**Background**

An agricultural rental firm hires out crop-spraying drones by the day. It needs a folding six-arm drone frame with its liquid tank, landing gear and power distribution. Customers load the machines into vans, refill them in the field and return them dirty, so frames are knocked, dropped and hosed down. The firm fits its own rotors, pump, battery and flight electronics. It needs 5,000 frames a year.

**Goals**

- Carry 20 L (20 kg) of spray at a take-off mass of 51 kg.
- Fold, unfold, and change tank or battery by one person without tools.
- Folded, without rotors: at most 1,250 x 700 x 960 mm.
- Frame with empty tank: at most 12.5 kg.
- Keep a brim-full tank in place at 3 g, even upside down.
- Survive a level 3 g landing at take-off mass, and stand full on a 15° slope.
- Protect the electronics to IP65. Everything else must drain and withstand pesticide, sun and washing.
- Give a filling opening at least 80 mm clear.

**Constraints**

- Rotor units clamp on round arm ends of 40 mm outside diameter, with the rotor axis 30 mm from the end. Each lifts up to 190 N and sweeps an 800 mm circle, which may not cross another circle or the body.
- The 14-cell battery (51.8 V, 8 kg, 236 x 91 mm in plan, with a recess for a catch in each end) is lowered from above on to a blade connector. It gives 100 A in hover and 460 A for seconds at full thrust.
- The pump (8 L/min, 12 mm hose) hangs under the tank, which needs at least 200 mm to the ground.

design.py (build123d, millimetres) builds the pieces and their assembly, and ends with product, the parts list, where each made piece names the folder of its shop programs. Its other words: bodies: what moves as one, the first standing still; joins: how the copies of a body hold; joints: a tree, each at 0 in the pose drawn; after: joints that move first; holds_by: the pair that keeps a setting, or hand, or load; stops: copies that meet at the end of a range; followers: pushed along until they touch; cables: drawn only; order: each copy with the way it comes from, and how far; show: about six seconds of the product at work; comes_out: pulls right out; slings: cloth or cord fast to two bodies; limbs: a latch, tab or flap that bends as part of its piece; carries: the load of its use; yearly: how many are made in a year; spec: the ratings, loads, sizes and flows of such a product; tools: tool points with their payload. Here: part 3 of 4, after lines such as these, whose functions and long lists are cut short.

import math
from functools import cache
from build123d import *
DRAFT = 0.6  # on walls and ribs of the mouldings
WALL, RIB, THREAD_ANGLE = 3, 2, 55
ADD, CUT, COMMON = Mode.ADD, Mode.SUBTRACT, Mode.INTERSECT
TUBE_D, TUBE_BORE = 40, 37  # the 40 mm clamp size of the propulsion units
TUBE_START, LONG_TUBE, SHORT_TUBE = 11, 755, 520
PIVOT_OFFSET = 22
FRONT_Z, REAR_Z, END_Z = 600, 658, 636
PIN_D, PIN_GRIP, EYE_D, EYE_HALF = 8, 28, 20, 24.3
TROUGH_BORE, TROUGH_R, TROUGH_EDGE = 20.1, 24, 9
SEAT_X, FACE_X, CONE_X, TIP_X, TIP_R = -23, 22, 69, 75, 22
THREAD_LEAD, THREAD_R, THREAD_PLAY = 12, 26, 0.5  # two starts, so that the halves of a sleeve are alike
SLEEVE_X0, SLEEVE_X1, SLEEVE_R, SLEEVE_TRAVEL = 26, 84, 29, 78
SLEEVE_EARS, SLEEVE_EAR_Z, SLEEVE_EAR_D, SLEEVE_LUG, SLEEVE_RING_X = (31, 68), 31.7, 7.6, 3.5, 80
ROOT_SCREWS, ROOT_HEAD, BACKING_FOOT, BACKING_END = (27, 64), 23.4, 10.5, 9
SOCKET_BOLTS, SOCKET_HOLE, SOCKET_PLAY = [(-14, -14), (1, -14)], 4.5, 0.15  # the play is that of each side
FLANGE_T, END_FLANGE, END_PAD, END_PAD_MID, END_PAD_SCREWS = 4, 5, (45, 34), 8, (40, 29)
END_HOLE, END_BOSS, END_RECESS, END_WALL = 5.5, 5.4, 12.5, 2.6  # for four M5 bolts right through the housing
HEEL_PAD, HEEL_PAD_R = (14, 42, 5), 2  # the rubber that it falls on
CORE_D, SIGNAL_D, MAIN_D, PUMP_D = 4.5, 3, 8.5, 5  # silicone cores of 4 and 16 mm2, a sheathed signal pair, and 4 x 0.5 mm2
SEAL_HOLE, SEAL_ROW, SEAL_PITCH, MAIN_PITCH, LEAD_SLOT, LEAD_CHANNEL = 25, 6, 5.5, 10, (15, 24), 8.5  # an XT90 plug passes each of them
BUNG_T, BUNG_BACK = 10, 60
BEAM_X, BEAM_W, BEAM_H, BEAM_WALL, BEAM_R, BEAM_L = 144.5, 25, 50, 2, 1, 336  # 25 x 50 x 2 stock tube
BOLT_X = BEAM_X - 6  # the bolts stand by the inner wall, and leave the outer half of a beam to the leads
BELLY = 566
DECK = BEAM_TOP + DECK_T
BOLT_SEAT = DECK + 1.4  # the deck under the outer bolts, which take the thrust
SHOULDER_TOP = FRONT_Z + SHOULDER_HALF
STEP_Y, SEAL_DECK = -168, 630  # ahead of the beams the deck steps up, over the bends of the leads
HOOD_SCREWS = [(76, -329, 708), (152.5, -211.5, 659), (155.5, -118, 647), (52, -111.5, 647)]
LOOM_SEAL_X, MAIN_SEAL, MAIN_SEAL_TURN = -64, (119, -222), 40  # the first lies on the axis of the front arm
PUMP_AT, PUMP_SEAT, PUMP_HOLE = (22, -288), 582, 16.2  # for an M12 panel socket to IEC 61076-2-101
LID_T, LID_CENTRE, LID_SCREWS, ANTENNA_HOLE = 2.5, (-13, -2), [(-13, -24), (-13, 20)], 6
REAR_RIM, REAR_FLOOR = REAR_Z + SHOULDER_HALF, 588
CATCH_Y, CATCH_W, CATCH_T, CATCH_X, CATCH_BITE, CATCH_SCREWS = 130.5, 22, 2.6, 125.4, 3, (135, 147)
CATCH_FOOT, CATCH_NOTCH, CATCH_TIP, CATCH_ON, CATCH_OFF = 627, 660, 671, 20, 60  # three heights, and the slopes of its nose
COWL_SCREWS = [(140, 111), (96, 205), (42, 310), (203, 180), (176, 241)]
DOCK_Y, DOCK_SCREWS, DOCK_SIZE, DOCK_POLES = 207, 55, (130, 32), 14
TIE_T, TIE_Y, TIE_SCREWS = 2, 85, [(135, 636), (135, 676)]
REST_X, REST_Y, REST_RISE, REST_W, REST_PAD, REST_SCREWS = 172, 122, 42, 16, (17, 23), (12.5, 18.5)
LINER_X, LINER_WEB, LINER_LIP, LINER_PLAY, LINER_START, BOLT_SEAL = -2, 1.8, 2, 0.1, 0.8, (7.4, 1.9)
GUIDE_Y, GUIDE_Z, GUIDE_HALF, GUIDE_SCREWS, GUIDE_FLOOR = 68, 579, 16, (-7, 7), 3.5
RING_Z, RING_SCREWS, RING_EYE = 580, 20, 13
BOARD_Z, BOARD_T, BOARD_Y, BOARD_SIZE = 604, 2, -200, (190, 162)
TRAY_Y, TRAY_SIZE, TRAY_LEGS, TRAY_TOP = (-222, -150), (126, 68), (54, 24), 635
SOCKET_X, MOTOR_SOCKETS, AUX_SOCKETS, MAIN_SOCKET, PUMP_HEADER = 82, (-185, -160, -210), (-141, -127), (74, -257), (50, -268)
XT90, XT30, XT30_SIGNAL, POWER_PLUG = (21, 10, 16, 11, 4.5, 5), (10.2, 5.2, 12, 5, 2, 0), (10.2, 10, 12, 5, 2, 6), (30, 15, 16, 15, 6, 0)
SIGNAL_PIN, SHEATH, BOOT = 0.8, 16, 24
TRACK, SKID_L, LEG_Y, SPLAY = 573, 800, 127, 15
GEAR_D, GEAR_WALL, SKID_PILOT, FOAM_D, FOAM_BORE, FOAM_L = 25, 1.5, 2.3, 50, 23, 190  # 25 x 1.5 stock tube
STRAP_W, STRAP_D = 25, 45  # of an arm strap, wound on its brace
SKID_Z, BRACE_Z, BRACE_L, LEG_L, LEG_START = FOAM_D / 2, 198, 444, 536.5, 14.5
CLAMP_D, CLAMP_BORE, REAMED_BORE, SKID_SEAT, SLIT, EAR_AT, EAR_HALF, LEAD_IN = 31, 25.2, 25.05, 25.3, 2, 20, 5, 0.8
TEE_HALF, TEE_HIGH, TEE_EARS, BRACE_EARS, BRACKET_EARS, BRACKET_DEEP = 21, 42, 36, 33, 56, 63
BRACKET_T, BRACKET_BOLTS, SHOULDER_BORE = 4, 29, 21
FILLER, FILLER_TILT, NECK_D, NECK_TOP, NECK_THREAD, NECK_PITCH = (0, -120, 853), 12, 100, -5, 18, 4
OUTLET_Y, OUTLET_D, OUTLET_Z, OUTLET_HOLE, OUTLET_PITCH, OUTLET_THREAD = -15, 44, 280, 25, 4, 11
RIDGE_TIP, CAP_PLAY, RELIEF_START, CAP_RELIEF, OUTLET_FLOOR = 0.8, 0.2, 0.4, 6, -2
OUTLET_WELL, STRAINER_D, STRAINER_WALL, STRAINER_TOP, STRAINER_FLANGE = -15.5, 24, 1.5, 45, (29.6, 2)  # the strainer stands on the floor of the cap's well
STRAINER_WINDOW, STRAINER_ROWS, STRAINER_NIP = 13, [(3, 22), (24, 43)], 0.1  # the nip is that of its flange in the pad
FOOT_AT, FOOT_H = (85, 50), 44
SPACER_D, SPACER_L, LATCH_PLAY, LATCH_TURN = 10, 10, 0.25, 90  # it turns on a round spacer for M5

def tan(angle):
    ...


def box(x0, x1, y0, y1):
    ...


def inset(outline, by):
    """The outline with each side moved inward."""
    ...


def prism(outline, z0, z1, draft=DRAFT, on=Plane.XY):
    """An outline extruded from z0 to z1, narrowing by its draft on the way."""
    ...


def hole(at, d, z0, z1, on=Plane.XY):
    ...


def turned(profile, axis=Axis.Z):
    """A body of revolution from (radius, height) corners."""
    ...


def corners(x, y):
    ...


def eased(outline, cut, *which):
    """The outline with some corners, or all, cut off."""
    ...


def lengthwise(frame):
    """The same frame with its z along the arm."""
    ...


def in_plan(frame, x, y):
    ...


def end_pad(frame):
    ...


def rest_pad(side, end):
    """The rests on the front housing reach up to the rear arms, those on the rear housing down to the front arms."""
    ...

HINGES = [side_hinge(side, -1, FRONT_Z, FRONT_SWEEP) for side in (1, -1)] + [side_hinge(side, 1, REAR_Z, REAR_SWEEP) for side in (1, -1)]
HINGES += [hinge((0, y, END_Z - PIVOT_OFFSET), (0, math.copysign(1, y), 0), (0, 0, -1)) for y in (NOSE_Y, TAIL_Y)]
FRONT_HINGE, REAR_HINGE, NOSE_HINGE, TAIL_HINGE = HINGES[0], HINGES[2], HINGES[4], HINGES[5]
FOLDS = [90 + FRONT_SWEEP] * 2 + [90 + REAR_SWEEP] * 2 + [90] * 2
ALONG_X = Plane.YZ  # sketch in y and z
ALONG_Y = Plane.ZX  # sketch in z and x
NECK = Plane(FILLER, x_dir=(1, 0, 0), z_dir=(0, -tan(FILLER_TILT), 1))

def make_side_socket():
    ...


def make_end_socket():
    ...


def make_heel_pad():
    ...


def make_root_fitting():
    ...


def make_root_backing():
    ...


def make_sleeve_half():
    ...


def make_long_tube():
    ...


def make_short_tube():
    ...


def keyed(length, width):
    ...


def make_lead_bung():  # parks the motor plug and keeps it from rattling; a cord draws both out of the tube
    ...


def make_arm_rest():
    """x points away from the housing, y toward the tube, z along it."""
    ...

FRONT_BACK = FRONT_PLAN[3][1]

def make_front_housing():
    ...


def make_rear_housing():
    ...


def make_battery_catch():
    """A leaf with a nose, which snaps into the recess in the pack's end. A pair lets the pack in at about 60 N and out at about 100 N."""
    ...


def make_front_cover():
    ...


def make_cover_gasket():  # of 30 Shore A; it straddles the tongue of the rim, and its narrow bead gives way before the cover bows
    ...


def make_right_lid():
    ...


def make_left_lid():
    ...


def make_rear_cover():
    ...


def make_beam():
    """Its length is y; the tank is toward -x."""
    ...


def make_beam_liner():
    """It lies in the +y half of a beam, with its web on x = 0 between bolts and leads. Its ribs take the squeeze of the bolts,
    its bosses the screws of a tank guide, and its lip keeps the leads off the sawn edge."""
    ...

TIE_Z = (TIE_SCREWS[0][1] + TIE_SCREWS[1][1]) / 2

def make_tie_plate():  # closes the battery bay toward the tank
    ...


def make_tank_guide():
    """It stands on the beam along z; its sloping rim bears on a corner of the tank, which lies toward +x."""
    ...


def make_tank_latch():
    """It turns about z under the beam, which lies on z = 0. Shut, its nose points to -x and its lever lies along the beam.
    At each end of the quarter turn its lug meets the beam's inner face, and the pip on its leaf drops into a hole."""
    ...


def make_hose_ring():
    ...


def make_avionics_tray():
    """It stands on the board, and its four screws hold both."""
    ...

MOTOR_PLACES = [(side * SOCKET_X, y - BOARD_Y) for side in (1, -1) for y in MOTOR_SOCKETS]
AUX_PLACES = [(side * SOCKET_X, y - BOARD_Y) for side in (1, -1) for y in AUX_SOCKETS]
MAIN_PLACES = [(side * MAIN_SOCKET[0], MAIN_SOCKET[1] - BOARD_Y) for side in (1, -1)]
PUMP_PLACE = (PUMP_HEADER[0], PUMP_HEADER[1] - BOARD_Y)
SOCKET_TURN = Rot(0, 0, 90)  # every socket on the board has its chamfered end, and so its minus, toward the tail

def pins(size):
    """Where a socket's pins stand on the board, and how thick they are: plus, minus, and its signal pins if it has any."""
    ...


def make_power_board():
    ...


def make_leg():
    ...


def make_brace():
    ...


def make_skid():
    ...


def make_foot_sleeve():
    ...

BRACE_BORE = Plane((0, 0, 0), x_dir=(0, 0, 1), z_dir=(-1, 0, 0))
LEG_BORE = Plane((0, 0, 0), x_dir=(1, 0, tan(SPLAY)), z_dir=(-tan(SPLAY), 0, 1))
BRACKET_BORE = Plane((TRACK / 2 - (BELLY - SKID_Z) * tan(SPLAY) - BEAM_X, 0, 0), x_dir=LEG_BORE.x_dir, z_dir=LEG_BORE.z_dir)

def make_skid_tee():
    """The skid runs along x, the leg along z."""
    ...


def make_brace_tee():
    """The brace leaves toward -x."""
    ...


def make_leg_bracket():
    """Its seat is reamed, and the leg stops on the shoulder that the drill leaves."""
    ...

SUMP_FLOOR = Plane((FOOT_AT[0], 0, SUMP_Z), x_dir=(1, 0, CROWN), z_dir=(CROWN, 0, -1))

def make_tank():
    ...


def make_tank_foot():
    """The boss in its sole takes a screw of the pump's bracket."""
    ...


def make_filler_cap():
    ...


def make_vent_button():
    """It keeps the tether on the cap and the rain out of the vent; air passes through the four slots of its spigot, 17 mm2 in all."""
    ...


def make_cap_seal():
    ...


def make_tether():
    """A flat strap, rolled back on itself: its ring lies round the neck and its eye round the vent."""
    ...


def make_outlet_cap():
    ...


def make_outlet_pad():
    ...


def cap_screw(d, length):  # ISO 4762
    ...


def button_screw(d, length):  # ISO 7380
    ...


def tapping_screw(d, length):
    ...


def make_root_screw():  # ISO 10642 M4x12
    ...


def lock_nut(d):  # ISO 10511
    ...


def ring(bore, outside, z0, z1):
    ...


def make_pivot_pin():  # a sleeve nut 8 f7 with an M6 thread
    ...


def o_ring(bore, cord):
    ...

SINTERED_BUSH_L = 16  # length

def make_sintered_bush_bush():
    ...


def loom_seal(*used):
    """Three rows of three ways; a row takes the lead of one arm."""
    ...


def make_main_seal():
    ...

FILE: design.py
def make_vent_valve():  # a silicone umbrella valve that lets air in as the tank empties
    return turned([(0, -1.4), (4, -1.1), (6.5, -0.4), (6.5, 0), (1.5, 0), (1.5, 2.5), (2, 2.7), (1.2, 4), (0, 4)])


def make_outlet_strainer():
    """A cage on four feet, which reaches up into the tank. The outlet pad seals on its flange, and it comes out with the cap."""
    r, (flange, thick), seat = STRAINER_D / 2, STRAINER_FLANGE, OUTLET_FLOOR + STRAINER_NIP
    windows = [box(-r - 1, r + 1, -STRAINER_WINDOW / 2, STRAINER_WINDOW / 2), box(-STRAINER_WINDOW / 2, STRAINER_WINDOW / 2, -r - 1, r + 1)]
    with BuildPart() as strainer:
        add([hole((0, 0), STRAINER_D, OUTLET_WELL, STRAINER_TOP), hole((0, 0), flange, seat - thick, seat)])
        add(hole((0, 0), STRAINER_D - 2 * STRAINER_WALL, OUTLET_WELL, STRAINER_TOP - STRAINER_WALL), mode=CUT)
        for low, high in ((OUTLET_WELL, seat - thick - 1), *STRAINER_ROWS):
            add([prism(window, low, high, 0) for window in windows], mode=CUT)
    return strainer.part


def keyed_socket(size, tails=BOARD_T + 1.5):
    length, width, high, *_ = size
    with BuildPart() as socket:
        add(prism(keyed(length, width), 0, high, 0))
        add(prism(inset(keyed(length, width), 0.9), high, high * 0.4, 0), mode=CUT)
        add([hole((y, x), pin, 0, -tails) for x, y, pin in pins(size)])
    return socket.part


def keyed_plug(size, grip=SHEATH):
    """z = 0 meets the rim of its socket, and the cores enter the sheath at the top."""
    length, width, high, *_ = size
    with BuildPart() as plug:
        add([prism(keyed(length, width), 0, grip, 0), prism(inset(keyed(length, width), 0.95), 0, -high * 0.55, 0)])
        add([hole((y, x), pin, -high, -1) for x, y, pin in pins(size)], mode=CUT)
    return plug.part


DOCK_SOCKETS = [Pos(x, 0, 0) * SOCKET_TURN * Rot(180, 0, 0) for x in (DOCK_POLES, -DOCK_POLES)]


def make_battery_dock():
    """The comb of blades that the pack's socket slides down on, between two guide pins. Below are two keyed sockets, and a lug that meets a rib if the dock is turned round."""
    w, d = DOCK_SIZE
    with BuildPart() as dock:
        add(prism(eased(box(-w / 2, w / 2, -d / 2, d / 2), 4), 0, 4, 0))
        add(prism([(4, -50), (18, -45), (18, 45), (4, 50)], -d / 2 + 2, d / 2 - 2, 0, ALONG_Y))
        add([prism([(-9, 18), (9, 18), (9, 27), (6, 30), (-6, 30), (-9, 27)], x - 0.6, x + 0.6, 0, ALONG_X) for x in range(-33, 34, 6)])
        add([turned([(0, 18), (2.5, 18), (2.5, 32), (1, 36), (0, 36)]).translate((x, 0, 0)) for x in (40, -40)])
        add([place * keyed_socket(POWER_PLUG) for place in DOCK_SOCKETS] + [hole((DOCK_SCREWS, 11), 5, 0, -8)])
        add([hole((x, 0), 4.4, 0, 4) for x in (DOCK_SCREWS, -DOCK_SCREWS)], mode=CUT)
    return dock.part


PUMP_THREAD, PUMP_TAIL, PUMP_CUPS, PUMP_NUT = 16, 15, 4, (19, 3)


def make_pump_socket():  # the buyer's pump screws its plug in from below, and unscrews it when the tank comes out
    with BuildPart() as socket:
        add(turned([(0, -PUMP_TAIL), (PUMP_THREAD / 2, -PUMP_TAIL), (PUMP_THREAD / 2, 0), (10, 0), (10, 3.6), (9.6, 4), (6, 4), (6, -5), (4.2, -5), (4.2, 3.5), (0, 3.5)]))
        add([hole(at, 1.4, -PUMP_TAIL, -PUMP_TAIL - PUMP_CUPS) for at in corners(1.95, 1.95)])
        add([hole(at, 1, 3.5, -5) for at in corners(1.95, 1.95)] + [prism(box(-0.45, 0.45, 3.85, 4.3), -5, 4, 0)], mode=CUT)
    return socket.part


def make_pump_nut():
    flats, high = PUMP_NUT
    with BuildPart() as nut:
        with BuildSketch():
            RegularPolygon(flats / 2, 6, major_radius=False)
            Circle(PUMP_THREAD / 2, mode=CUT)
        extrude(amount=high)
    return nut.part


# ---------------------------------------------------------------- places
def at(point, up=(0, 0, 1), x=None):
    return Plane(point, x_dir=x, z_dir=up).location


def on_pad(frame, screws):
    return [frame.location * Pos(x, y) for x, y in corners(*screws)]


def mirrored(points):
    return [(side * p[0], *p[1:]) for side in (1, -1) for p in points]


DOWN, HOME = (0, 0, -1), Location()
SIDE_TURNS = [Rot(0, 0, 0), Rot(0, 0, 180)]  # the left gear and catch are the right ones, turned round
ARMS = [h.location * Pos(0, PIVOT_OFFSET) * Rot(0, 0, fold) * Pos(0, -PIVOT_OFFSET) for h, fold in zip(HINGES, FOLDS)]
TUBE_ENDS = [TUBE_START + n for n in [LONG_TUBE] * 4 + [SHORT_TUBE] * 2]
SLEEVES = [arm * Pos(SLEEVE_TRAVEL, 0, 0) for arm in ARMS]
SLEEVE_HALVES = [s * Rot(turn, 0, 0) for s in SLEEVES for turn in (0, 180)]
SLEEVE_SCREWS = [half * at((x, SLEEVE_LUG, SLEEVE_EAR_Z), (0, 1, 0)) for half in SLEEVE_HALVES for x in SLEEVE_EARS]
SLEEVE_NUTS = [half * at((x, -SLEEVE_LUG, SLEEVE_EAR_Z), (0, -1, 0), (1, 0, 0)) for half in SLEEVE_HALVES for x in SLEEVE_EARS]
SLEEVE_RINGS = [s * at((SLEEVE_RING_X, 0, 0), (1, 0, 0)) for s in SLEEVES]
ROOT_SCREW_PLACES = [arm * at((x, ROOT_HEAD, 0), (0, 1, 0)) for arm in ARMS for x in ROOT_SCREWS]
ROOT_INSERTS = [arm * at((x, BACKING_FOOT, 0), (0, -1, 0)) for arm in ARMS for x in ROOT_SCREWS]
BUSHES = [arm * at((0, PIVOT_OFFSET, way * (EYE_HALF - SINTERED_BUSH_L)), (0, 0, way)) for arm in ARMS for way in (1, -1)]
MINUS_SIDES = [(0, 0, round(h.z_dir.Z)) for h in HINGES[:4]] + [(0, 0, 1)] * 2  # the minus core lies on top in a side arm
BUNGS = [arm * at((end - BUNG_BACK, 0, 0), (1, 0, 0), minus) for arm, end, minus in zip(ARMS, TUBE_ENDS, MINUS_SIDES)]
TIP_PLUGS = [bung * Pos(0, 0, BUNG_T + 3) * Rot(180, 0, 0) for bung in BUNGS]
PIVOTS = [at(h.from_local_coords((0, PIVOT_OFFSET, 0)), (0, 0, 1) if k < 4 else (1, 0, 0)) for k, h in enumerate(HINGES)]
PINS = [p * Pos(0, 0, PIN_GRIP) for p in PIVOTS]
PIN_WASHERS = [p * at((0, 0, -PIN_GRIP), DOWN) for p in PIVOTS]
PIN_SCREWS = [w * Pos(0, 0, 1.6) for w in PIN_WASHERS]
SOCKET_WASHERS = [at((*in_plan(h, *b), h.origin.Z + way * PIN_GRIP), (0, 0, way)) for way in (1, -1) for h in HINGES[:4] for b in SOCKET_BOLTS]
SOCKET_BOLT_PLACES, SOCKET_NUTS = ([w * Pos(0, 0, 0.8) for w in washers] for washers in (SOCKET_WASHERS[:8], SOCKET_WASHERS[8:]))

REST_PADS = [rest_pad(side, end) for end in (-1, 1) for side in (1, -1)]
RESTS = [at(p.origin, p.z_dir.cross(Vector(0, 0, -math.copysign(1, p.origin.Y))), p.z_dir) for p in REST_PADS]
END_SEATS = [place for h in HINGES[4:] for place in on_pad(end_pad(h), END_PAD_SCREWS)]
END_WASHERS = [place * Pos(0, 0, END_FLANGE if place.position.Z < END_Z else FLANGE_T) for place in END_SEATS]
END_BOLTS = [place * Pos(0, 0, 1) for place in END_WASHERS]

END_BACKS = [place * at((0, 0, -END_RECESS - END_WALL - (END_Z + END_PAD[1] - place.position.Z) * tan(DRAFT)), DOWN) for place in END_SEATS]
END_NUTS = [place * Pos(0, 0, 2) * Rot(0, 0, 90) for place in END_BACKS]
HEEL_Y = END_PAD_MID + END_PAD[1] - HEEL_PAD[0] / 2
HEEL_PADS = [h.location * at((SEAT_X + FLANGE_T + 0.2 - (HEEL_Y - TROUGH_EDGE) * tan(DRAFT), HEEL_Y, 0), (1, tan(DRAFT), 0), (-tan(DRAFT), 1, 0)) for h in HINGES[4:]]
PAD_INSERTS = [place for p in REST_PADS for place in on_pad(p, REST_SCREWS)]
PAD_SCREWS = [place * Pos(0, 0, FLANGE_T) for place in PAD_INSERTS]
TIE_INSERTS = [at((x, TIE_Y, z), (0, -1, 0)) for x, z in mirrored(TIE_SCREWS)]
TIE_SCREW_PLACES = [place * Pos(0, 0, TIE_T) for place in TIE_INSERTS]
DOCK_INSERTS = [Pos(x, DOCK_Y, REAR_RIM) for x in (DOCK_SCREWS, -DOCK_SCREWS)]
DOCK_SCREW_PLACES = [place * Pos(0, 0, 4) for place in DOCK_INSERTS]
CATCHES = [Pos(0, CATCH_Y, 0) * turn for turn in SIDE_TURNS]
CATCH_INSERTS = [catch * Pos(x, 0, CATCH_FOOT) for catch in CATCHES for x in CATCH_SCREWS]
CATCH_SCREW_PLACES = [place * Pos(0, 0, FLANGE_T) for place in CATCH_INSERTS]
COVER_INSERTS = [Pos(p) for p in mirrored(HOOD_SCREWS) + mirrored([(*in_plan(FRONT_HINGE, *s), SHOULDER_TOP) for s in LID_SCREWS]) + mirrored([(*s, REAR_RIM) for s in COWL_SCREWS])]
HOOD_SCREW_PLACES, COVER_SCREWS = ([place * Pos(0, 0, 2.5) for place in inserts] for inserts in (COVER_INSERTS[:8], COVER_INSERTS[8:]))
LOOM_SEALS = [at((*in_plan(h, LOOM_SEAL_X, 0), SEAL_DECK), x=h.x_dir) for h in HINGES[:2]]
MAIN_SEALS = [Pos(side * MAIN_SEAL[0], MAIN_SEAL[1], SEAL_DECK) * Rot(0, 0, side * MAIN_SEAL_TURN) for side in (1, -1)]
END_SEALS = [lengthwise(h).offset(SEAT_X - END_RECESS).location for h in HINGES[4:]]
PUMP_SOCKET, PUMP_NUT_PLACE = at((*PUMP_AT, PUMP_SEAT), DOWN), Pos(*PUMP_AT, PUMP_SEAT + WALL)
RING_PLACE = Pos(0, FRONT_BACK - (DECK - RING_Z) * tan(DRAFT), RING_Z)
RING_SCREW_PLACES = [RING_PLACE * at((x, 3.05, 0), (0, 1, 0)) for x in (RING_SCREWS, -RING_SCREWS)]
RING_NUTS = [RING_PLACE * at((x, -2.65, 0), (0, -1, 0)) for x in (RING_SCREWS, -RING_SCREWS)]

BOARD = Pos(0, BOARD_Y, BOARD_Z)
MOTOR_SOCKET_PLACES, AUX_SOCKET_PLACES, POWER_SOCKETS, PUMP_HEADERS = (
    [BOARD * Pos(x, y, BOARD_T) * SOCKET_TURN for x, y in places] for places in (MOTOR_PLACES, AUX_PLACES, MAIN_PLACES, [PUMP_PLACE]))
DOCK = Pos(0, DOCK_Y, REAR_RIM)
BOARD_PLUGS, PUMP_PLUGS = [place * Pos(0, 0, XT90[2]) for place in MOTOR_SOCKET_PLACES], [PUMP_HEADERS[0] * Pos(0, 0, XT30_SIGNAL[2])]
POWER_PLUGS = [place * Pos(0, 0, POWER_PLUG[2]) for place in POWER_SOCKETS + [DOCK * socket for socket in DOCK_SOCKETS]]
TRAYS = [Pos(0, y, BOARD_Z + BOARD_T) for y in TRAY_Y]
TRAY_SCREWS = [tray * Pos(x, y, 2.2) for tray in TRAYS for x, y in corners(*TRAY_LEGS)]

LEG_TURNS = [turn * Pos(0, y, 0) for turn in SIDE_TURNS for y in (-LEG_Y, LEG_Y)]
BEAMS = [turn * Pos(BEAM_X, 0, BELLY + BEAM_H / 2) for turn in SIDE_TURNS]
BRACKETS = [leg * Pos(BEAM_X, 0, BELLY) for leg in LEG_TURNS]
LINERS = [beam * Pos(LINER_X, 0, 0) * Rot(turn, 0, 0) for beam in BEAMS for turn in (0, 180)]
OUTER_BOLTS, INNER_BOLTS = ([Pos(x, y, z) for x, y in corners(BOLT_X, LEG_Y + k * BRACKET_BOLTS)] for k, z in ((1, BOLT_SEAT), (-1, DECK)))
UNDER_BRACKETS = [at((place.position.X, place.position.Y, BELLY - BRACKET_T), DOWN) for place in OUTER_BOLTS + INNER_BOLTS]
THICK_WASHERS = OUTER_BOLTS + UNDER_BRACKETS + END_BACKS
BOLT_SEALS = [place * Pos(0, 0, 0.75 - BOLT_SEAL[1]) for place in OUTER_BOLTS + END_SEATS if place.position.Y < 0]
BEAM_BOLTS = [place * Pos(0, 0, 2) for place in OUTER_BOLTS] + [place * Pos(0, 0, 1) for place in INNER_BOLTS]
BEAM_NUTS = [place * Pos(0, 0, 2) for place in UNDER_BRACKETS]
GUIDES = [turn * at((BEAM_X - BEAM_W / 2, end * GUIDE_Y, GUIDE_Z), (-1, 0, 0), (0, -end, 0)) for turn in SIDE_TURNS for end in (1, -1)]
GUIDE_SCREW_PLACES = [g * Pos(x, 0, GUIDE_FLOOR) for g in GUIDES for x in GUIDE_SCREWS]
LATCHES = [turn * Pos(BOLT_X, 0, BELLY) for turn in SIDE_TURNS]
LATCH_BOLTS = [place * Pos(0, 0, BEAM_H) for place in LATCHES]
LATCH_SPACERS, LATCH_WASHERS, LATCH_NUTS = ([place * at((0, 0, -below), DOWN) for place in LATCHES] for below in (0, SPACER_L, SPACER_L + 2))
LEG_FEET = [leg * Pos(TRACK / 2, 0, SKID_Z) * LEG_BORE.location for leg in LEG_TURNS]
LEGS = [foot * Pos(0, 0, LEG_START) for foot in LEG_FEET]
SKID_TEES = [foot * Rot(0, 0, -90) for foot in LEG_FEET]
BRACE_TEES = [leg * Pos(TRACK / 2 - (BRACE_Z - SKID_Z) * tan(SPLAY), 0, BRACE_Z) for leg in LEG_TURNS]
BRACES = [at((-BRACE_L / 2, y, BRACE_Z), (1, 0, 0)) for y in (-LEG_Y, LEG_Y)]
ARM_STRAPS = [place * Pos(0, 0, BRACE_L / 2) for place in BRACES]
SKIDS = [turn * at((TRACK / 2, -SKID_L / 2, SKID_Z), (0, 1, 0), LEG_BORE.x_dir) for turn in SIDE_TURNS]
FOOT_SLEEVES = [skid * place for skid in SKIDS for place in (at((0, 0, FOAM_L), DOWN), Pos(0, 0, SKID_L - FOAM_L))]
SKID_SCREWS = [tee * at((0, CLAMP_D / 2 + 1, 0), (0, 1, 0)) for tee in SKID_TEES]
CLAMPS = [b * BRACKET_BORE.location * Pos(EAR_AT, 0, -BRACKET_EARS) for b in BRACKETS]
CLAMPS += [t * BRACE_BORE.location * Pos(side * EAR_AT, 0, BRACE_EARS) for t in BRACE_TEES for side in (1, -1)]
CLAMPS += [t * Pos(side * EAR_AT, 0, TEE_EARS) for t in SKID_TEES for side in (1, -1)]
CLAMP_SCREWS = [c * at((0, EAR_HALF, 0), (0, 1, 0)) for c in CLAMPS]
CLAMP_NUTS = [c * at((0, -EAR_HALF, 0), (0, -1, 0)) for c in CLAMPS]

CAP = NECK.location
OUTLET = Pos(0, OUTLET_Y, OUTLET_Z)
TANK_FEET = [turn * Pos(0, y, 0) * SUMP_FLOOR.location for turn in SIDE_TURNS for y in (FOOT_AT[1], -FOOT_AT[1])]


# ---------------------------------------------------------------- wiring
ARM_NAMES = [f"{where} arm" for where in ("front right", "front left", "rear right", "rear left", "nose", "tail")]
PLUG_TOP, BOOT_TOP = BOARD_Z + BOARD_T + XT90[2] + SHEATH, BOARD_Z + BOARD_T + POWER_PLUG[2] + BOOT
MAIN_WAY, TAIL_WAY, REAR_WAY, MAIN_Z, LOOM_Z = BEAM_X + 4.7, BEAM_X + 2.3, BEAM_X + 7.1, 582.5, 602  # inside a beam, beyond the liner's web
WAVE_START, WAVE_STEP, WAVE_HIGH, WAVES = 90, 40, 16, 8  # the spare length in a tube, which lets the plug come out to hand
ARM_CORES = [(1, CORE_D), (0, SIGNAL_D), (-1, CORE_D)]  # minus, throttle and plus, side by side
BEND = 3.05  # of a core's diameter


def xyz(v):
    return [round(c, 4) for c in Vector(v)]


def laid(points, d, body="frame"):
    """A core through these corners, each bent to three diameters."""
    points = [Vector(p) for p in points]
    ways = [(b - a).normalized() for a, b in zip(points, points[1:])]
    through = [(points[0], ways[0])]
    for corner, before, after in zip(points[1:], ways, ways[1:]):
        back = BEND * d * tan(before.get_angle(after) / 2)
        through += [(corner - before * back, before), (corner + after * back, after)]
    through.append((points[-1], ways[-1]))
    return [[body, xyz(p), xyz(way)] for (p, way), (last, _) in zip(through, [(Vector(), 0)] + through) if (p - last).length > 2]


def strand(run, n, side=1):
    """The corners of the minus (1) or plus core (-1) of a run, which lists its own corners, each with the step to its minus core."""
    return [(side * p.X, p.Y, p.Z) for p in (Vector(corner) + Vector(step) * n for corner, step in run)]


ASIDE, ABACK, ABOVE, ASLANT = (Vector(way) * SEAL_PITCH for way in ((1, 0, 0), (0, 1, 0), (0, 0, 1), FRONT_HINGE.y_dir))


def hop(socket, row, top, bottom):
    """From a socket of the board over the wall of the well, and down through a row of the seal."""
    start, way = (SOCKET_X, MOTOR_SOCKETS[socket]), in_plan(FRONT_HINGE, LOOM_SEAL_X + row * SEAL_ROW, 0)
    return [((*start, PLUG_TOP), ABACK), ((*start, top), ABACK), ((*way, top), ASLANT), ((*way, bottom), ASLANT + ABOVE)]


def into_hinge(frame, step, start=SEAT_X):
    return [(frame.from_local_coords((x, 0, 0)), step) for x in (start, -5)]


def arm_lead(k, run, side=1):
    """It passes the socket, bends round the pivot eye, and lies in waves in the tube as far as its plug."""
    arm, waves = Plane(ARMS[k]), [(WAVE_START + n * WAVE_STEP, WAVE_HIGH * (-1) ** n) for n in range(WAVES)]
    middle = [(TUBE_START - 6, 0), (WAVE_START - WAVE_STEP / 2, 0), *waves, (WAVE_START + (WAVES - 0.5) * WAVE_STEP, 0), (TUBE_ENDS[k] - BUNG_BACK - 3, 0)]
    tube = [(arm.from_local_coords((x, y, 0)), arm.z_dir * MINUS_SIDES[k][2] * SEAL_PITCH) for x, y in middle]
    return [{"d": d, "finish": "black rubber", "through": laid(strand(run, n, side), d) + laid(strand(tube, n), d, ARM_NAMES[k])} for n, d in ARM_CORES]


def pull_cord(k):
    """A loop from the bung to the mouth of the tube."""
    loop = [Plane(BUNGS[k]).from_local_coords((0, y, z)) for y, z in ((12, BUNG_T), (12, BUNG_BACK - 10), (-12, BUNG_BACK - 10), (-12, BUNG_T))]
    return {"d": 2, "finish": "black fabric", "through": laid(loop, 2, ARM_NAMES[k])}


BEAM_END = BEAM_L / 2 + LINER_LIP
FRONT_RUN = hop(0, 1, 674, FRONT_Z) + into_hinge(FRONT_HINGE, ABOVE, -39)
REAR_RUN = hop(1, 0, 668, LOOM_Z) + [((REAR_WAY, -BEAM_END - 5, LOOM_Z), ABOVE), ((REAR_WAY, BEAM_END + 4, LOOM_Z), ABOVE), ((REAR_WAY, 208.5, 631), ABOVE - ABACK),
                                     ((REAR_WAY, 208.5, REAR_Z), ABOVE - ABACK)] + into_hinge(REAR_HINGE, ABOVE)
TAIL_RUN = hop(2, -1, 656, LOOM_Z) + [((TAIL_WAY, -BEAM_END - 3, LOOM_Z), ABOVE), ((TAIL_WAY, BEAM_END + 4, LOOM_Z), ABOVE), ((TAIL_WAY, 232, 646), ABOVE),
                                      ((0, 232, END_Z), ABOVE), ((0, 282, END_Z), -ASIDE)] + into_hinge(TAIL_HINGE, -ASIDE)
NOSE_RUN = [((-SOCKET_X, MOTOR_SOCKETS[2], z), ABACK) for z in (PLUG_TOP, 660)] + [((0, -262, 646), ASIDE + ABACK * 0.6), ((0, -292, END_Z), ASIDE)] + into_hinge(NOSE_HINGE, ASIDE)
POLE, PAIR, STACK = Vector(0, POWER_PLUG[3] / 2, 0), Vector(0, MAIN_PITCH / 2, 0).rotate(Axis.Z, MAIN_SEAL_TURN), Vector(0, 0, MAIN_D / 2 + 0.25)
MAIN_RUN = [((*MAIN_SOCKET, BOOT_TOP), POLE), ((*MAIN_SOCKET, 675), POLE), ((*MAIN_SEAL, 675), PAIR), ((*MAIN_SEAL, MAIN_Z), PAIR + STACK), ((MAIN_WAY, -186, MAIN_Z), STACK),
            ((MAIN_WAY, BEAM_END + 7, MAIN_Z), STACK - POLE * 0.2), ((MAIN_WAY, 229, 620), STACK - POLE * 0.4), ((52, 223, 620), STACK), ((DOCK_POLES, DOCK_Y, 620), POLE + STACK),
            ((DOCK_POLES, DOCK_Y, REAR_RIM - POWER_PLUG[2] - BOOT), POLE)]
PUMP_RUN = [(*PUMP_HEADER, PUMP_PLUGS[0].position.Z + SHEATH), (*PUMP_HEADER, 653), (*PUMP_AT, 653), (*PUMP_AT, PUMP_SEAT + PUMP_TAIL + PUMP_CUPS)]

if __name__ == "__main__":
    side_socket, end_socket, fitting, backing, sleeve = make_side_socket(), make_end_socket(), make_root_fitting(), make_root_backing(), make_sleeve_half()
    long_tube, short_tube, bung, rest, beam, guide, tray = make_long_tube(), make_short_tube(), make_lead_bung(), make_arm_rest(), make_beam(), make_tank_guide(), make_avionics_tray()
    bracket, leg, brace, skid, foam = make_leg_bracket(), make_leg(), make_brace(), make_skid(), make_foot_sleeve()
    skid_tee, brace_tee, tank_foot, plug, pin, sleeve_ring = make_skid_tee(), make_brace_tee(), make_tank_foot(), keyed_plug(XT90), make_pivot_pin(), o_ring(TUBE_D, 1.5)
    m3_insert, m4_insert, bush, end_seal, main_seal = ring(3, 4, -4, 0), ring(4, 5, -6, 0), make_sintered_bush_bush(), loom_seal(0), make_main_seal()
    m5_washer, m6_washer, m3_nut, m4_nut, m5_nut = ring(5.3, 10, 0, 1), ring(6.4, 12, 0, 1.6), lock_nut(3), lock_nut(4), lock_nut(5)
    root_screw, sleeve_screw, pin_screw, socket_bolt, beam_bolt = make_root_screw(), cap_screw(3, 12), button_screw(6, 12), cap_screw(4, 65), cap_screw(5, 70)
    pad_screw, tie_screw, cover_screw, clamp_screw, ring_screw = cap_screw(4, 10), button_screw(4, 8), button_screw(3, 6), cap_screw(3, 16), cap_screw(3, 10)
    tray_screw, skid_screw, guide_screw, motor_socket, aux_socket = tapping_screw(2.9, 13), tapping_screw(2.9, 9.5), tapping_screw(3.5, 13), keyed_socket(XT90), keyed_socket(XT30)
    liner, bolt_seal, power_socket, power_plug = make_beam_liner(), o_ring(5, 1.5), keyed_socket(POWER_PLUG), keyed_plug(POWER_PLUG, BOOT)
    catch, heel_pad, end_bolt, m4_washer, thick_washer = make_battery_catch(), make_heel_pad(), cap_screw(5, 35), ring(4.3, 9, 0, 0.8), ring(5.3, 15, 0, 2)
    latch, latch_spacer = make_tank_latch(), ring(5.3, SPACER_D, 0, SPACER_L)
    arm_strap = ring(GEAR_D, STRAP_D, -STRAP_W / 2, STRAP_W / 2)
    assembly = Compound(children=[
        HOME * make_front_housing(),  # Front housing-1
        HOME * make_rear_housing(),  # Rear housing-1
        HOME * make_front_cover(),  # Front cover-1
        HOME * make_rear_cover(),  # Rear cover-1
        HOME * make_cover_gasket(),  # Cover gasket-1
        HOME * make_right_lid(),  # Right lid-1
        HOME * make_left_lid(),  # Left lid-1
        *[place * m3_insert for place in COVER_INSERTS],  # Cover insert
        *[place * cover_screw for place in HOOD_SCREW_PLACES],  # Hood screw
        *[place * cover_screw for place in COVER_SCREWS],  # Cover screw
        *[place * beam for place in BEAMS],  # Beam
        *[place * liner for place in LINERS],  # Beam liner
        *[place * beam_bolt for place in BEAM_BOLTS],  # Beam bolt
        *[place * m5_washer for place in INNER_BOLTS],  # Beam washer
        *[place * thick_washer for place in THICK_WASHERS],  # Thick washer
        *[place * bolt_seal for place in BOLT_SEALS],  # Bolt seal
        *[place * m5_nut for place in BEAM_NUTS],  # Beam nut
        *[place * guide for place in GUIDES],  # Tank guide
        *[place * guide_screw for place in GUIDE_SCREW_PLACES],  # Guide screw
        *[place * latch for place in LATCHES],  # Tank latch
        *[place * beam_bolt for place in LATCH_BOLTS],  # Latch bolt
        *[place * latch_spacer for place in LATCH_SPACERS],  # Latch spacer
        *[place * thick_washer for place in LATCH_WASHERS],  # Latch washer
        *[place * m5_nut for place in LATCH_NUTS],  # Latch nut
        at((0, TIE_Y, TIE_Z), (0, -1, 0), (1, 0, 0)) * make_tie_plate(),  # Tie plate-1
        *[place * tie_screw for place in TIE_SCREW_PLACES],  # Tie screw
        RING_PLACE * make_hose_ring(),  # Hose ring-1
        *[place * ring_screw for place in RING_SCREW_PLACES],  # Ring screw
        *[place * rest for place in RESTS],  # Arm rest
        *[place * m4_insert for place in PAD_INSERTS + DOCK_INSERTS + TIE_INSERTS + CATCH_INSERTS],  # Housing insert
        *[place * pad_screw for place in PAD_SCREWS + DOCK_SCREW_PLACES + CATCH_SCREW_PLACES],  # Mounting screw
        *[place * catch for place in CATCHES],  # Battery catch
        *[h.location * side_socket for h in HINGES[:4]],  # Side socket
        *[h.location * end_socket for h in HINGES[4:]],  # End socket
        *[place * heel_pad for place in HEEL_PADS],  # Heel pad
        *[place * end_bolt for place in END_BOLTS],  # End bolt
        *[place * m5_washer for place in END_WASHERS],  # End washer
        *[place * m5_nut for place in END_NUTS],  # End nut
        *[place * m4_washer for place in SOCKET_WASHERS],  # Socket washer
        *[place * socket_bolt for place in SOCKET_BOLT_PLACES],  # Socket bolt
        *[place * m4_nut for place in SOCKET_NUTS],  # Socket nut
        *[place * pin for place in PINS],  # Pivot pin
        *[place * m6_washer for place in PIN_WASHERS],  # Pivot washer
        *[place * pin_screw for place in PIN_SCREWS],  # Pivot screw
        *[place * long_tube for place in ARMS[:4]],  # Long tube
        *[place * short_tube for place in ARMS[4:]],  # Short tube
        *[place * fitting for place in ARMS],  # Root fitting
        *[place * backing for place in ARMS],  # Root backing
        *[place * m4_insert for place in ROOT_INSERTS],  # Root insert
        *[place * root_screw for place in ROOT_SCREW_PLACES],  # Root screw
        *[place * bush for place in BUSHES],  # Pivot bush
        *[place * sleeve for place in SLEEVE_HALVES],  # Sleeve half
        *[place * sleeve_screw for place in SLEEVE_SCREWS],  # Sleeve screw
        *[place * m3_nut for place in SLEEVE_NUTS],  # Sleeve nut
        *[place * sleeve_ring for place in SLEEVE_RINGS],  # Sleeve ring
        *[place * bung for place in BUNGS],  # Lead bung
        *[place * plug for place in TIP_PLUGS + BOARD_PLUGS],  # Lead plug
        BOARD * make_power_board(),  # Power board-1
        *[place * motor_socket for place in MOTOR_SOCKET_PLACES],  # Motor socket
        *[place * aux_socket for place in AUX_SOCKET_PLACES],  # Auxiliary socket
        *[place * power_socket for place in POWER_SOCKETS],  # Power socket
        *[place * power_plug for place in POWER_PLUGS],  # Power plug
        PUMP_HEADERS[0] * keyed_socket(XT30_SIGNAL),  # Pump header-1
        PUMP_PLUGS[0] * keyed_plug(XT30_SIGNAL),  # Pump plug-1
        PUMP_SOCKET * make_pump_socket(),  # Pump socket-1
        PUMP_NUT_PLACE * make_pump_nut(),  # Pump socket nut-1
        *[place * tray for place in TRAYS],  # Avionics tray
        *[place * tray_screw for place in TRAY_SCREWS],  # Tray screw
        *[place * end_seal for place in END_SEALS],  # Lead seal
        LOOM_SEALS[0] * loom_seal(-1, 0, 1),  # Triple seal-1
        LOOM_SEALS[1] * loom_seal(0, 1),  # Double seal-1
        *[place * main_seal for place in MAIN_SEALS],  # Main seal
        DOCK * make_battery_dock(),  # Battery dock-1
        *[place * bracket for place in BRACKETS],  # Leg bracket
        *[place * leg for place in LEGS],  # Leg
        *[place * brace_tee for place in BRACE_TEES],  # Brace tee
        *[place * arm_strap for place in ARM_STRAPS],  # Arm strap
        *[place * brace for place in BRACES],  # Brace
        *[place * skid_tee for place in SKID_TEES],  # Skid tee
        *[place * skid for place in SKIDS],  # Skid
        *[place * foam for place in FOOT_SLEEVES],  # Foot sleeve
        *[place * skid_screw for place in SKID_SCREWS],  # Skid screw
        *[place * clamp_screw for place in CLAMP_SCREWS],  # Clamp screw
        *[place * m3_nut for place in CLAMP_NUTS + RING_NUTS],  # Lock nut
        HOME * make_tank(),  # Tank-1
        *[place * tank_foot for place in TANK_FEET],  # Tank foot
        CAP * make_filler_cap(),  # Filler cap-1
        CAP * Pos(0, 0, NECK_TOP - 0.5) * make_cap_seal(),  # Cap seal-1
        CAP * make_vent_button(),  # Vent button-1
        CAP * Pos(0, 0, -WALL) * make_vent_valve(),  # Vent valve-1
        CAP * make_tether(),  # Tether-1
        OUTLET * make_outlet_cap(),  # Outlet cap-1
        OUTLET * Pos(0, 0, OUTLET_FLOOR) * make_outlet_pad(),  # Outlet pad-1
        OUTLET * make_outlet_strainer(),  # Outlet strainer-1
    ])


def made(material, finish, **more):
    return {"material": material, "finish": finish, **more}


def bought(name, finish="stainless steel", **more):
    return {"bought": name, "finish": finish, **more}


NYLON, ORANGE, ALLOY = made("PA6-GF30", "#1d1d1f plastic"), made("ASA", "#ff6a08 plastic"), made("aluminium 6061-T6", "#222224 anodised aluminium")
MADE = {
    **dict.fromkeys(("Front housing", "Rear housing", "Right lid", "Left lid", "Tank guide", "Hose ring", "Side socket", "End socket", "Root fitting", "Root backing",
                     "Sleeve half", "Beam liner", "Avionics tray", "Leg bracket", "Brace tee", "Skid tee", "Battery catch", "Tank latch"), NYLON),
    "Front cover": ORANGE, "Rear cover": ORANGE, "Beam": ALLOY, "Leg": ALLOY, "Brace": ALLOY, "Skid": ALLOY,
    "Tie plate": made("aluminium 5052-H32", "#222224 anodised aluminium"),
    "Arm rest": made("PA6", "#1d1d1f plastic"),
    "Cover gasket": made("silicone", "black rubber"),
    "Heel pad": made("rubber CR", "black rubber"),
    "Foot sleeve": made("foam", "black foam"),
    "Lead bung": made("foam", "black foam"),
    "Power board": made("FR4", "green plastic"),
    "Tank": made("HDPE", "#e6e6e6 plastic"),
    "Tank foot": made("HDPE", "#4a4a4a plastic"),
    "Filler cap": made("PP", "#3a3a3a plastic"),
    "Vent button": made("PP", "#3a3a3a plastic"),
    "Tether": made("PP", "#333333 plastic", flexible=True),
    "Outlet cap": made("PP", "#2a2a2a plastic"),
    "Cap seal": made("rubber FKM", "black rubber"),
    "Outlet pad": made("silicone", "white rubber"),
}
CARBON = {"finish": "#2b2b2b plastic", "material": "carbon fibre"}
# Machine screws that have no lock nut are bought with a locking patch, which their names leave out
BOUGHT = {
    "Long tube": bought("woven carbon tube 40 x 37 x 755, drilled", grams=212, **CARBON),
    "Short tube": bought("woven carbon tube 40 x 37 x 520, drilled", grams=146, **CARBON),
    "Pivot pin": bought("sleeve nut M6 x 56, shank 8 f7, flat head 14, stainless", material="stainless steel 304", grams=20,
                        threads=[{"male": False, "d": 6, "pitch": 1, "from": [0, 0, -2 * PIN_GRIP], "to": [0, 0, 16 - 2 * PIN_GRIP]}]),
    "Pivot bush": bought("sintered bronze bush 8 x 12 x 16", "bronze", material="sintered bronze SINT-A50, oil-soaked", grams=6.64),
    "Pivot washer": bought("ISO7089 M6"), "Pivot screw": bought("ISO7380 M6x12"),
    "Root screw": bought("ISO10642 M4x12"), "Root insert": bought("INSERT M4x6", "brass"),
    "Sleeve screw": bought("ISO4762 M3x12", "#2a2a2a blackened stainless steel"), "Sleeve nut": bought("ISO10511 M3", "#2a2a2a blackened stainless steel"),
    "Sleeve ring": bought("ORING 40x1.5", "black rubber"),
    "Socket bolt": bought("ISO4762 M4x65"), "Socket washer": bought("ISO7089 M4"), "Socket nut": bought("ISO10511 M4"),
    "End bolt": bought("ISO4762 M5x35", "#2a2a2a blackened stainless steel"), "End washer": bought("ISO7089 M5", "#2a2a2a blackened stainless steel"), "End nut": bought("ISO7040 M5"),
    "Beam bolt": bought("ISO4762 M5x70"), "Beam washer": bought("ISO7089 M5"), "Beam nut": bought("ISO7040 M5"),
    **dict.fromkeys(("Thick washer", "Latch washer"), bought("thick washer DIN 7349, 5.3 x 15 x 2, stainless", material="stainless steel 304", grams=2.4)),
    "Bolt seal": bought("ORING 5x1.5", "black rubber"), "Latch bolt": bought("ISO4762 M5x70"), "Latch nut": bought("ISO7040 M5"),
    "Latch spacer": bought("round spacer M5 x 10, plain, outside 10, stainless", material="stainless steel 304", grams=4.5),
    "Hood screw": bought("self-sealing button screw M3 x 6, with a rubber face under its whole head", "#2a2a2a blackened stainless steel", material="stainless steel 304", grams=0.5,
                         threads=[{"male": True, "d": 3, "pitch": 0.5, "from": [0, 0, 0], "to": [0, 0, -6]}]),
    "Cover screw": bought("ISO7380 M3x6", "#2a2a2a blackened stainless steel"), "Cover insert": bought("INSERT M3x4", "brass"),
    "Mounting screw": bought("ISO4762 M4x10", "#2a2a2a blackened stainless steel"), "Housing insert": bought("INSERT M4x6", "brass"),
    "Tie screw": bought("ISO7380 M4x8"), "Ring screw": bought("ISO4762 M3x10"),
    "Clamp screw": bought("ISO4762 M3x16", "#2a2a2a blackened stainless steel"), "Lock nut": bought("ISO10511 M3", "#2a2a2a blackened stainless steel"),
    "Guide screw": bought("TAPPING 3.5x13"), "Skid screw": bought("TAPPING 2.9x9.5", "#2a2a2a blackened stainless steel"), "Tray screw": bought("TAPPING 2.9x13"),
    **{name: bought(f"slit seal for a 25 mm hole, {ways}, IP65", "black rubber", material="rubber EPDM", grams=5) for name, ways in (
        ("Lead seal", "3 ways open and 6 blind"), ("Double seal", "6 ways open and 3 blind"), ("Triple seal", "9 ways open"), ("Main seal", "2 ways of 8.5 mm open and 2 of 5 mm blind"))},
    "Vent valve": bought("umbrella valve 13 mm for a 3 mm hole", "red rubber", material="silicone", grams=0.2),
    "Outlet strainer": bought("flanged suction strainer 24 x 60, stainless gauze of 50 mesh", "#2a5db0 plastic", material="PP", grams=5),
    "Arm strap": bought("hook-and-loop strap 25 x 750 with an eye at one end", "black fabric", material="PA6", grams=10),
    "Motor socket": bought("XT90 (2+2) board socket with two signal pins, 500 V, 45 A, 90 A peak", "#f0a020 plastic", material="PA6", grams=7),
    "Auxiliary socket": bought("XT30 board socket, 500 V, 15 A, 30 A peak", "#f0a020 plastic", material="PA6", grams=1),
    "Lead plug": bought("XT90 (2+2) cable plug with two signal pins and sheath, 500 V, 45 A, 90 A peak", "#f0a020 plastic", material="PA6", grams=8),
    "Power socket": bought("keyed two-pole board socket, 8 mm contacts, 150 A, 300 A peak", "#202020 plastic", material="PA6", grams=24),
    "Power plug": bought("keyed two-pole plug, 8 mm crimp contacts for 16 mm2, 150 A, 300 A peak", "#202020 plastic", material="PA6", grams=30),
    "Pump header": bought("XT30 (2+2) board socket with two signal pins, 500 V, 15 A", "#f0a020 plastic", material="PA6", grams=2),
    "Pump plug": bought("XT30 (2+2) cable plug with two signal pins and sheath, 500 V, 15 A", "#f0a020 plastic", material="PA6", grams=3),
    "Pump socket": bought("circular connector M12 A, 4 pins, panel, front mount, 250 V, 4 A", "nickel", material="brass, nickel plated", grams=21,
                          threads=[{"male": True, "d": PUMP_THREAD, "pitch": 1.5, "from": [0, 0, -PUMP_TAIL], "to": [0, 0, 0]}]),
    "Pump socket nut": bought("panel nut M16 x 1.5", "nickel", material="brass, nickel plated", grams=2.8,
                              threads=[{"male": False, "d": PUMP_THREAD, "pitch": 1.5, "from": [0, 0, 0], "to": [0, 0, PUMP_NUT[1]]}]),
    "Battery dock": bought("blade connector for a quick-change 14S pack, two keyed outlets, 60 V, 200 A, 480 A peak", "#202020 plastic", material="PA6-GF30", grams=190),
}


def copies(name, numbers):
    return [f"{name}-{n}" for n in numbers]


def share(k, each):
    """The numbers of the copies that belong to the k-th of several like groups."""
    return range(k * each + 1, (k + 1) * each + 1)


def put(names, way, travel):
    return {"put": names if isinstance(names, list) else [names], "from": xyz(way), "travel": travel}


def fit(name, places, travel, numbers=None, way=1):
    """Copies that go in along their own axes, those of one direction in one step."""
    steps = {}
    for n in numbers or range(1, len(places) + 1):
        steps.setdefault(tuple(xyz(places[n - 1].z_axis.direction * way)), []).append(f"{name}-{n}")
    return [put(names, direction, travel) for direction, names in steps.items()]


def group(name, first, steps):
    return {"group": name, "steps": [{"put": [first]}, *steps]}


UP, AFT = Vector(0, 0, 1), Vector(0, 1, 0)
TUBES = copies("Long tube", range(1, 5)) + copies("Short tube", (1, 2))

SOCKETS = copies("Side socket", range(1, 5)) + copies("End socket", (1, 2))
HOLDERS = copies("Arm rest", (3, 4, 1, 2))
SLEEVE_NAMES = [name.replace("arm", "sleeve") for name in ARM_NAMES]
LOCK_TURN, CAP_TURN, TANK_LIFT = 360 * SLEEVE_TRAVEL / THREAD_LEAD, 360 * NECK_THREAD / NECK_PITCH, 520
THRUST, ROTOR_IN = 190, 30  # at each rotor, which stands just inside the end of its tube
PACK_WEIGHT = 240  # of an 8 kg pack at 3 g
TANK_PULL = 680  # of the brim-full tank on both latches, at 3 g
LATCH_NAMES = ["right tank latch", "left tank latch"]
HOUSING_INSERTS = PAD_INSERTS + DOCK_INSERTS + TIE_INSERTS + CATCH_INSERTS
FRONT_INSERTS, REAR_INSERTS = range(1, 9), range(9, 27)


def arm_group(k):
    arm, n = Plane(ARMS[k]), k + 1
    screws = copies("Root screw", share(k, 2))
    return [group(f"backing {n}", f"Root backing-{n}", fit("Root insert", ROOT_INSERTS, 10, share(k, 2))),
            group(f"fitting {n}", f"Root fitting-{n}", fit("Pivot bush", BUSHES, 20, share(k, 2))),
            group(f"bung {n}", f"Lead bung-{n}", [put(f"Lead plug-{n}", arm.x_dir, 30)]),
            group(ARM_NAMES[k], TUBES[k], [
                put(f"@backing {n}", -arm.x_dir, 70), put(f"@fitting {n}", arm.y_dir, 30), put(screws, arm.y_dir, 15), put(f"Sleeve ring-{n}", arm.x_dir, LONG_TUBE),
                put(f"Sleeve half-{2 * n - 1}", arm.y_dir, 40), put(f"Sleeve half-{2 * n}", -arm.y_dir, 40), *fit("Sleeve screw", SLEEVE_SCREWS, 14, share(k, 4)),
                *fit("Sleeve nut", SLEEVE_NUTS, 8, share(k, 4)), put(f"@bung {n}", arm.x_dir, BUNG_BACK + 10)])]


def pinned(*arms):
    numbers = [k + 1 for k in arms]
    return [*(put(f"@{ARM_NAMES[k]}", (math.copysign(1, HINGES[k].origin.X), 0, 0) if k < 4 else -UP, 80) for k in arms),
            *fit("Pivot pin", PINS, 65, numbers), *fit("Pivot washer", PIN_WASHERS, 10, numbers),
            *({"put": [f"Pivot screw-{n}"], "path": [[0, 0, -13], [-math.copysign(12, HINGES[n - 1].origin.X), 0, 0], [0, 0, -80]]} if n in (3, 4)
              else put(f"Pivot screw-{n}", PIN_SCREWS[n - 1].z_axis.direction, 160) for n in numbers)]


def latch_steps(n):
    return [*fit("Latch bolt", LATCH_BOLTS, 75, [n]), *fit("Latch spacer", LATCH_SPACERS, 25, [n]), put(f"Tank latch-{n}", -UP, 30),
            *fit("Latch washer", LATCH_WASHERS, 15, [n]), *fit("Latch nut", LATCH_NUTS, 15, [n])]


def trestle(name, brace, legs):
    """Its clamps stay open until skids and beams have lined them up; the length of the brace sets the height of its tees."""
    steps = [put(brace.replace("Brace", "Arm strap"), (1, 0, 0), BRACE_L)]
    for k in legs:
        rise, n = LEGS[k].z_axis.direction, k + 1
        steps += [put(f"Brace tee-{n}", (-rise.X, 0, 0), 30), put(f"Leg-{n}", rise, 220), put(f"Leg bracket-{n}", rise, 70), put(f"Skid tee-{n}", -rise, 40)]
    return group(name, brace, steps)


ORDER = [
    {"put": ["Front housing-1"]}, *fit("Cover insert", COVER_INSERTS, 10, range(1, 13)), *fit("Housing insert", HOUSING_INSERTS, 10, FRONT_INSERTS),
    put("Pump socket-1", -UP, 25), put("Pump socket nut-1", UP, 20),
    put("Hose ring-1", AFT, 20), *fit("Ring screw", RING_SCREW_PLACES, 15), {"put": copies("Lock nut", (21, 22)), "path": [[0, -8, 0], [0, 0, -30]]},
    *(group(f"beam {k + 1}", f"Beam-{k + 1}", [*(put(f"Beam liner-{n}", LINERS[n - 1].y_axis.direction, BEAM_END) for n in share(k, 2)),
                                               *fit("Tank guide", GUIDES, 20, share(k, 2)), *fit("Guide screw", GUIDE_SCREW_PLACES, 30, share(k, 4)), *latch_steps(k + 1)]) for k in range(2)),
    put("@beam 1", -UP, 70), put("@beam 2", -UP, 70),
    group("rear housing", "Rear housing-1", fit("Cover insert", COVER_INSERTS, 10, range(13, 23)) + fit("Housing insert", HOUSING_INSERTS, 10, REAR_INSERTS)
          + [put("Tie plate-1", -AFT, 20), *fit("Tie screw", TIE_SCREW_PLACES, 12)]),
    put("@rear housing", UP, 70),
    trestle("front trestle", "Brace-1", (0, 3)), trestle("rear trestle", "Brace-2", (1, 2)),
    group("landing gear", "@front trestle", [put(copies("Skid", (1, 2)), AFT, 320), put("@rear trestle", AFT, 320), *fit("Skid screw", SKID_SCREWS, 12),
                                             *fit("Foot sleeve", FOOT_SLEEVES, FOAM_L + 10)]),
    put("@landing gear", -UP, 40), *fit("Bolt seal", BOLT_SEALS, 90), *fit("Beam washer", INNER_BOLTS, 90), *fit("Thick washer", THICK_WASHERS, 90, range(1, 5)),
    *fit("Beam bolt", BEAM_BOLTS, 150), *fit("Thick washer", THICK_WASHERS, 15, range(5, 13)), *fit("Beam nut", BEAM_NUTS, 15),
    *fit("Clamp screw", CLAMP_SCREWS, 40), *fit("Lock nut", CLAMP_NUTS, 40),
    *fit("Lead seal", END_SEALS, 80), put(["Triple seal-1", "Double seal-1"], UP, 80), *fit("Main seal", MAIN_SEALS, 80),
    *(put(socket, h.x_dir, 60) for socket, h in zip(SOCKETS, HINGES)), *fit("Heel pad", HEEL_PADS, 30), *fit("End washer", END_WASHERS, 10),
    put(copies("Thick washer", (18, 20)), UP, 25), put(copies("End nut", (6, 8)), UP, 25), *fit("End bolt", END_BOLTS, 40),
    *fit("Thick washer", THICK_WASHERS, 15, (*range(13, 18), 19)), *fit("End nut", END_NUTS, 15, (*range(1, 6), 7)),
    *fit("Socket washer", SOCKET_WASHERS, 15), *fit("Socket bolt", SOCKET_BOLT_PLACES, 75), *fit("Socket nut", SOCKET_NUTS, 15),
    group("dock", "Battery dock-1", fit("Power plug", POWER_PLUGS, 20, (3, 4))),
    *(put(f"Arm rest-{n}", p.z_dir, 30) for n, p in enumerate(REST_PADS, 1)), put("@dock", UP, 50), *fit("Battery catch", CATCHES, 70),
    *fit("Mounting screw", PAD_SCREWS + DOCK_SCREW_PLACES + CATCH_SCREW_PLACES, 14),
    group("board", "Power board-1", fit("Motor socket", MOTOR_SOCKET_PLACES, 10) + fit("Auxiliary socket", AUX_SOCKET_PLACES, 10)
          + fit("Power socket", POWER_SOCKETS, 10) + fit("Pump header", PUMP_HEADERS, 10)),
    put("@board", UP, 130), *fit("Avionics tray", TRAYS, 130), *fit("Tray screw", TRAY_SCREWS, 130),
    *(step for k in range(6) for step in arm_group(k)),
    *pinned(0, 1), put(["Right lid-1", "Left lid-1"], UP, 5), *fit("Cover screw", COVER_SCREWS, 20, range(1, 5)), *pinned(2, 3), *pinned(4, 5),
    put(copies("Lead plug", range(7, 13)) + copies("Power plug", (1, 2)) + ["Pump plug-1"], UP, 100),
    put("Cover gasket-1", UP, 90), put("Front cover-1", UP, 90), put("Rear cover-1", UP, 40), *fit("Hood screw", HOOD_SCREW_PLACES, 20), *fit("Cover screw", COVER_SCREWS, 20, range(5, 15)),
    group("outlet", "Outlet cap-1", [put("Outlet strainer-1", UP, 30), put("Outlet pad-1", UP, 50)]),
    group("cap", "Filler cap-1", [put("Cap seal-1", -NECK.z_dir, 30), put("Vent valve-1", -NECK.z_dir, 30), put("Tether-1", NECK.z_dir, 50), put("Vent button-1", NECK.z_dir, 15)]),
    group("tank", "Tank-1", [*fit("Tank foot", TANK_FEET, 20), {**put("@outlet", -UP, 50), "lead": OUTLET_PITCH, "at": xyz(OUTLET.position)},
                             {**put("@cap", NECK.z_dir, 40), "lead": NECK_PITCH, "at": xyz(FILLER)}]),
    put("@tank", UP, TANK_LIFT)]  # with both latches open; they are turned shut once it sits

JOINS = [[f"Cover insert-{n}", "Front housing-1" if n <= 12 else "Rear housing-1", "press"] for n in range(1, 23)]
JOINS += [[f"Housing insert-{n}", "Front housing-1" if n in FRONT_INSERTS else "Rear housing-1", "press"] for n in range(1, 27)]
for n in (1, 2):
    JOINS += [[f"Power socket-{n}", "Power board-1", "solder"], [f"Power plug-{n}", f"Power socket-{n}", "press"], [f"Power plug-{n + 2}", "Battery dock-1", "press"],
              [f"Heel pad-{n}", f"End socket-{n}", "glue"], [f"Arm strap-{n}", f"Brace-{n}", "press"]]
for k, tube in enumerate(TUBES):
    JOINS += [[insert, f"Root backing-{k + 1}", "press"] for insert in copies("Root insert", share(k, 2))]
    JOINS += [[bearing, f"Root fitting-{k + 1}", "press"] for bearing in copies("Pivot bush", share(k, 2))]
    JOINS += [[f"Root fitting-{k + 1}", tube, "glue"], [f"Root backing-{k + 1}", tube, "glue"], [f"Lead bung-{k + 1}", tube, "press"], [f"Lead plug-{k + 1}", f"Lead bung-{k + 1}", "press"],
              [f"Lead plug-{k + 7}", f"Motor socket-{k + 1}", "press"], [f"Motor socket-{k + 1}", "Power board-1", "solder"]]
for n, brace_number in enumerate((1, 2, 2, 1), 1):
    JOINS += [[f"{clamp}-{n}", f"Leg-{n}", "clamp"] for clamp in ("Leg bracket", "Brace tee", "Skid tee")]
    JOINS += [[f"Brace tee-{n}", f"Brace-{brace_number}", "clamp"], [f"Foot sleeve-{n}", f"Skid-{(n + 1) // 2}", "press"], [f"Tank foot-{n}", "Tank-1", "weld"],
              [f"Auxiliary socket-{n}", "Power board-1", "solder"]]
JOINS += [[seal, "Rear housing-1" if seal == "Lead seal-2" else "Front housing-1", "snap"]
          for seal in (*copies("Lead seal", (1, 2)), *copies("Main seal", (1, 2)), "Double seal-1", "Triple seal-1")]
JOINS += [["Pump header-1", "Power board-1", "solder"], ["Pump plug-1", "Pump header-1", "press"]]
JOINS += [["Vent button-1", "Filler cap-1", "weld"], ["Vent valve-1", "Filler cap-1", "snap"], ["Tether-1", "Tank-1", "snap"]]

product = {
    "name": "Folding six-arm frame of a 20 L crop-spraying drone",
    "yearly": 5000,
    "pieces": {**{name: {"folder": name.lower().replace(" ", "_"), **piece} for name, piece in MADE.items()}, **BOUGHT},
    "bodies": {
        "frame": ["Front housing-1"],
        **{name: [TUBES[k], *(f"{piece}-{k + 1}" for piece in ("Root fitting", "Root backing", "Lead bung", "Lead plug")),
                  *(copy for piece in ("Root insert", "Root screw", "Pivot bush") for copy in copies(piece, share(k, 2)))] for k, name in enumerate(ARM_NAMES)},
        **{name: [*copies("Sleeve half", share(k, 2)), *copies("Sleeve screw", share(k, 4)), *copies("Sleeve nut", share(k, 4)), f"Sleeve ring-{k + 1}"] for k, name in enumerate(SLEEVE_NAMES)},
        **{name: [f"Tank latch-{n}"] for n, name in enumerate(LATCH_NAMES, 1)},
        "tank": ["Tank-1", *copies("Tank foot", range(1, 5)), "Tether-1"],
        "outlet cap": ["Outlet cap-1", "Outlet pad-1", "Outlet strainer-1"],
        "cap": ["Filler cap-1", "Cap seal-1", "Vent button-1", "Vent valve-1"]},
    "joins": JOINS,
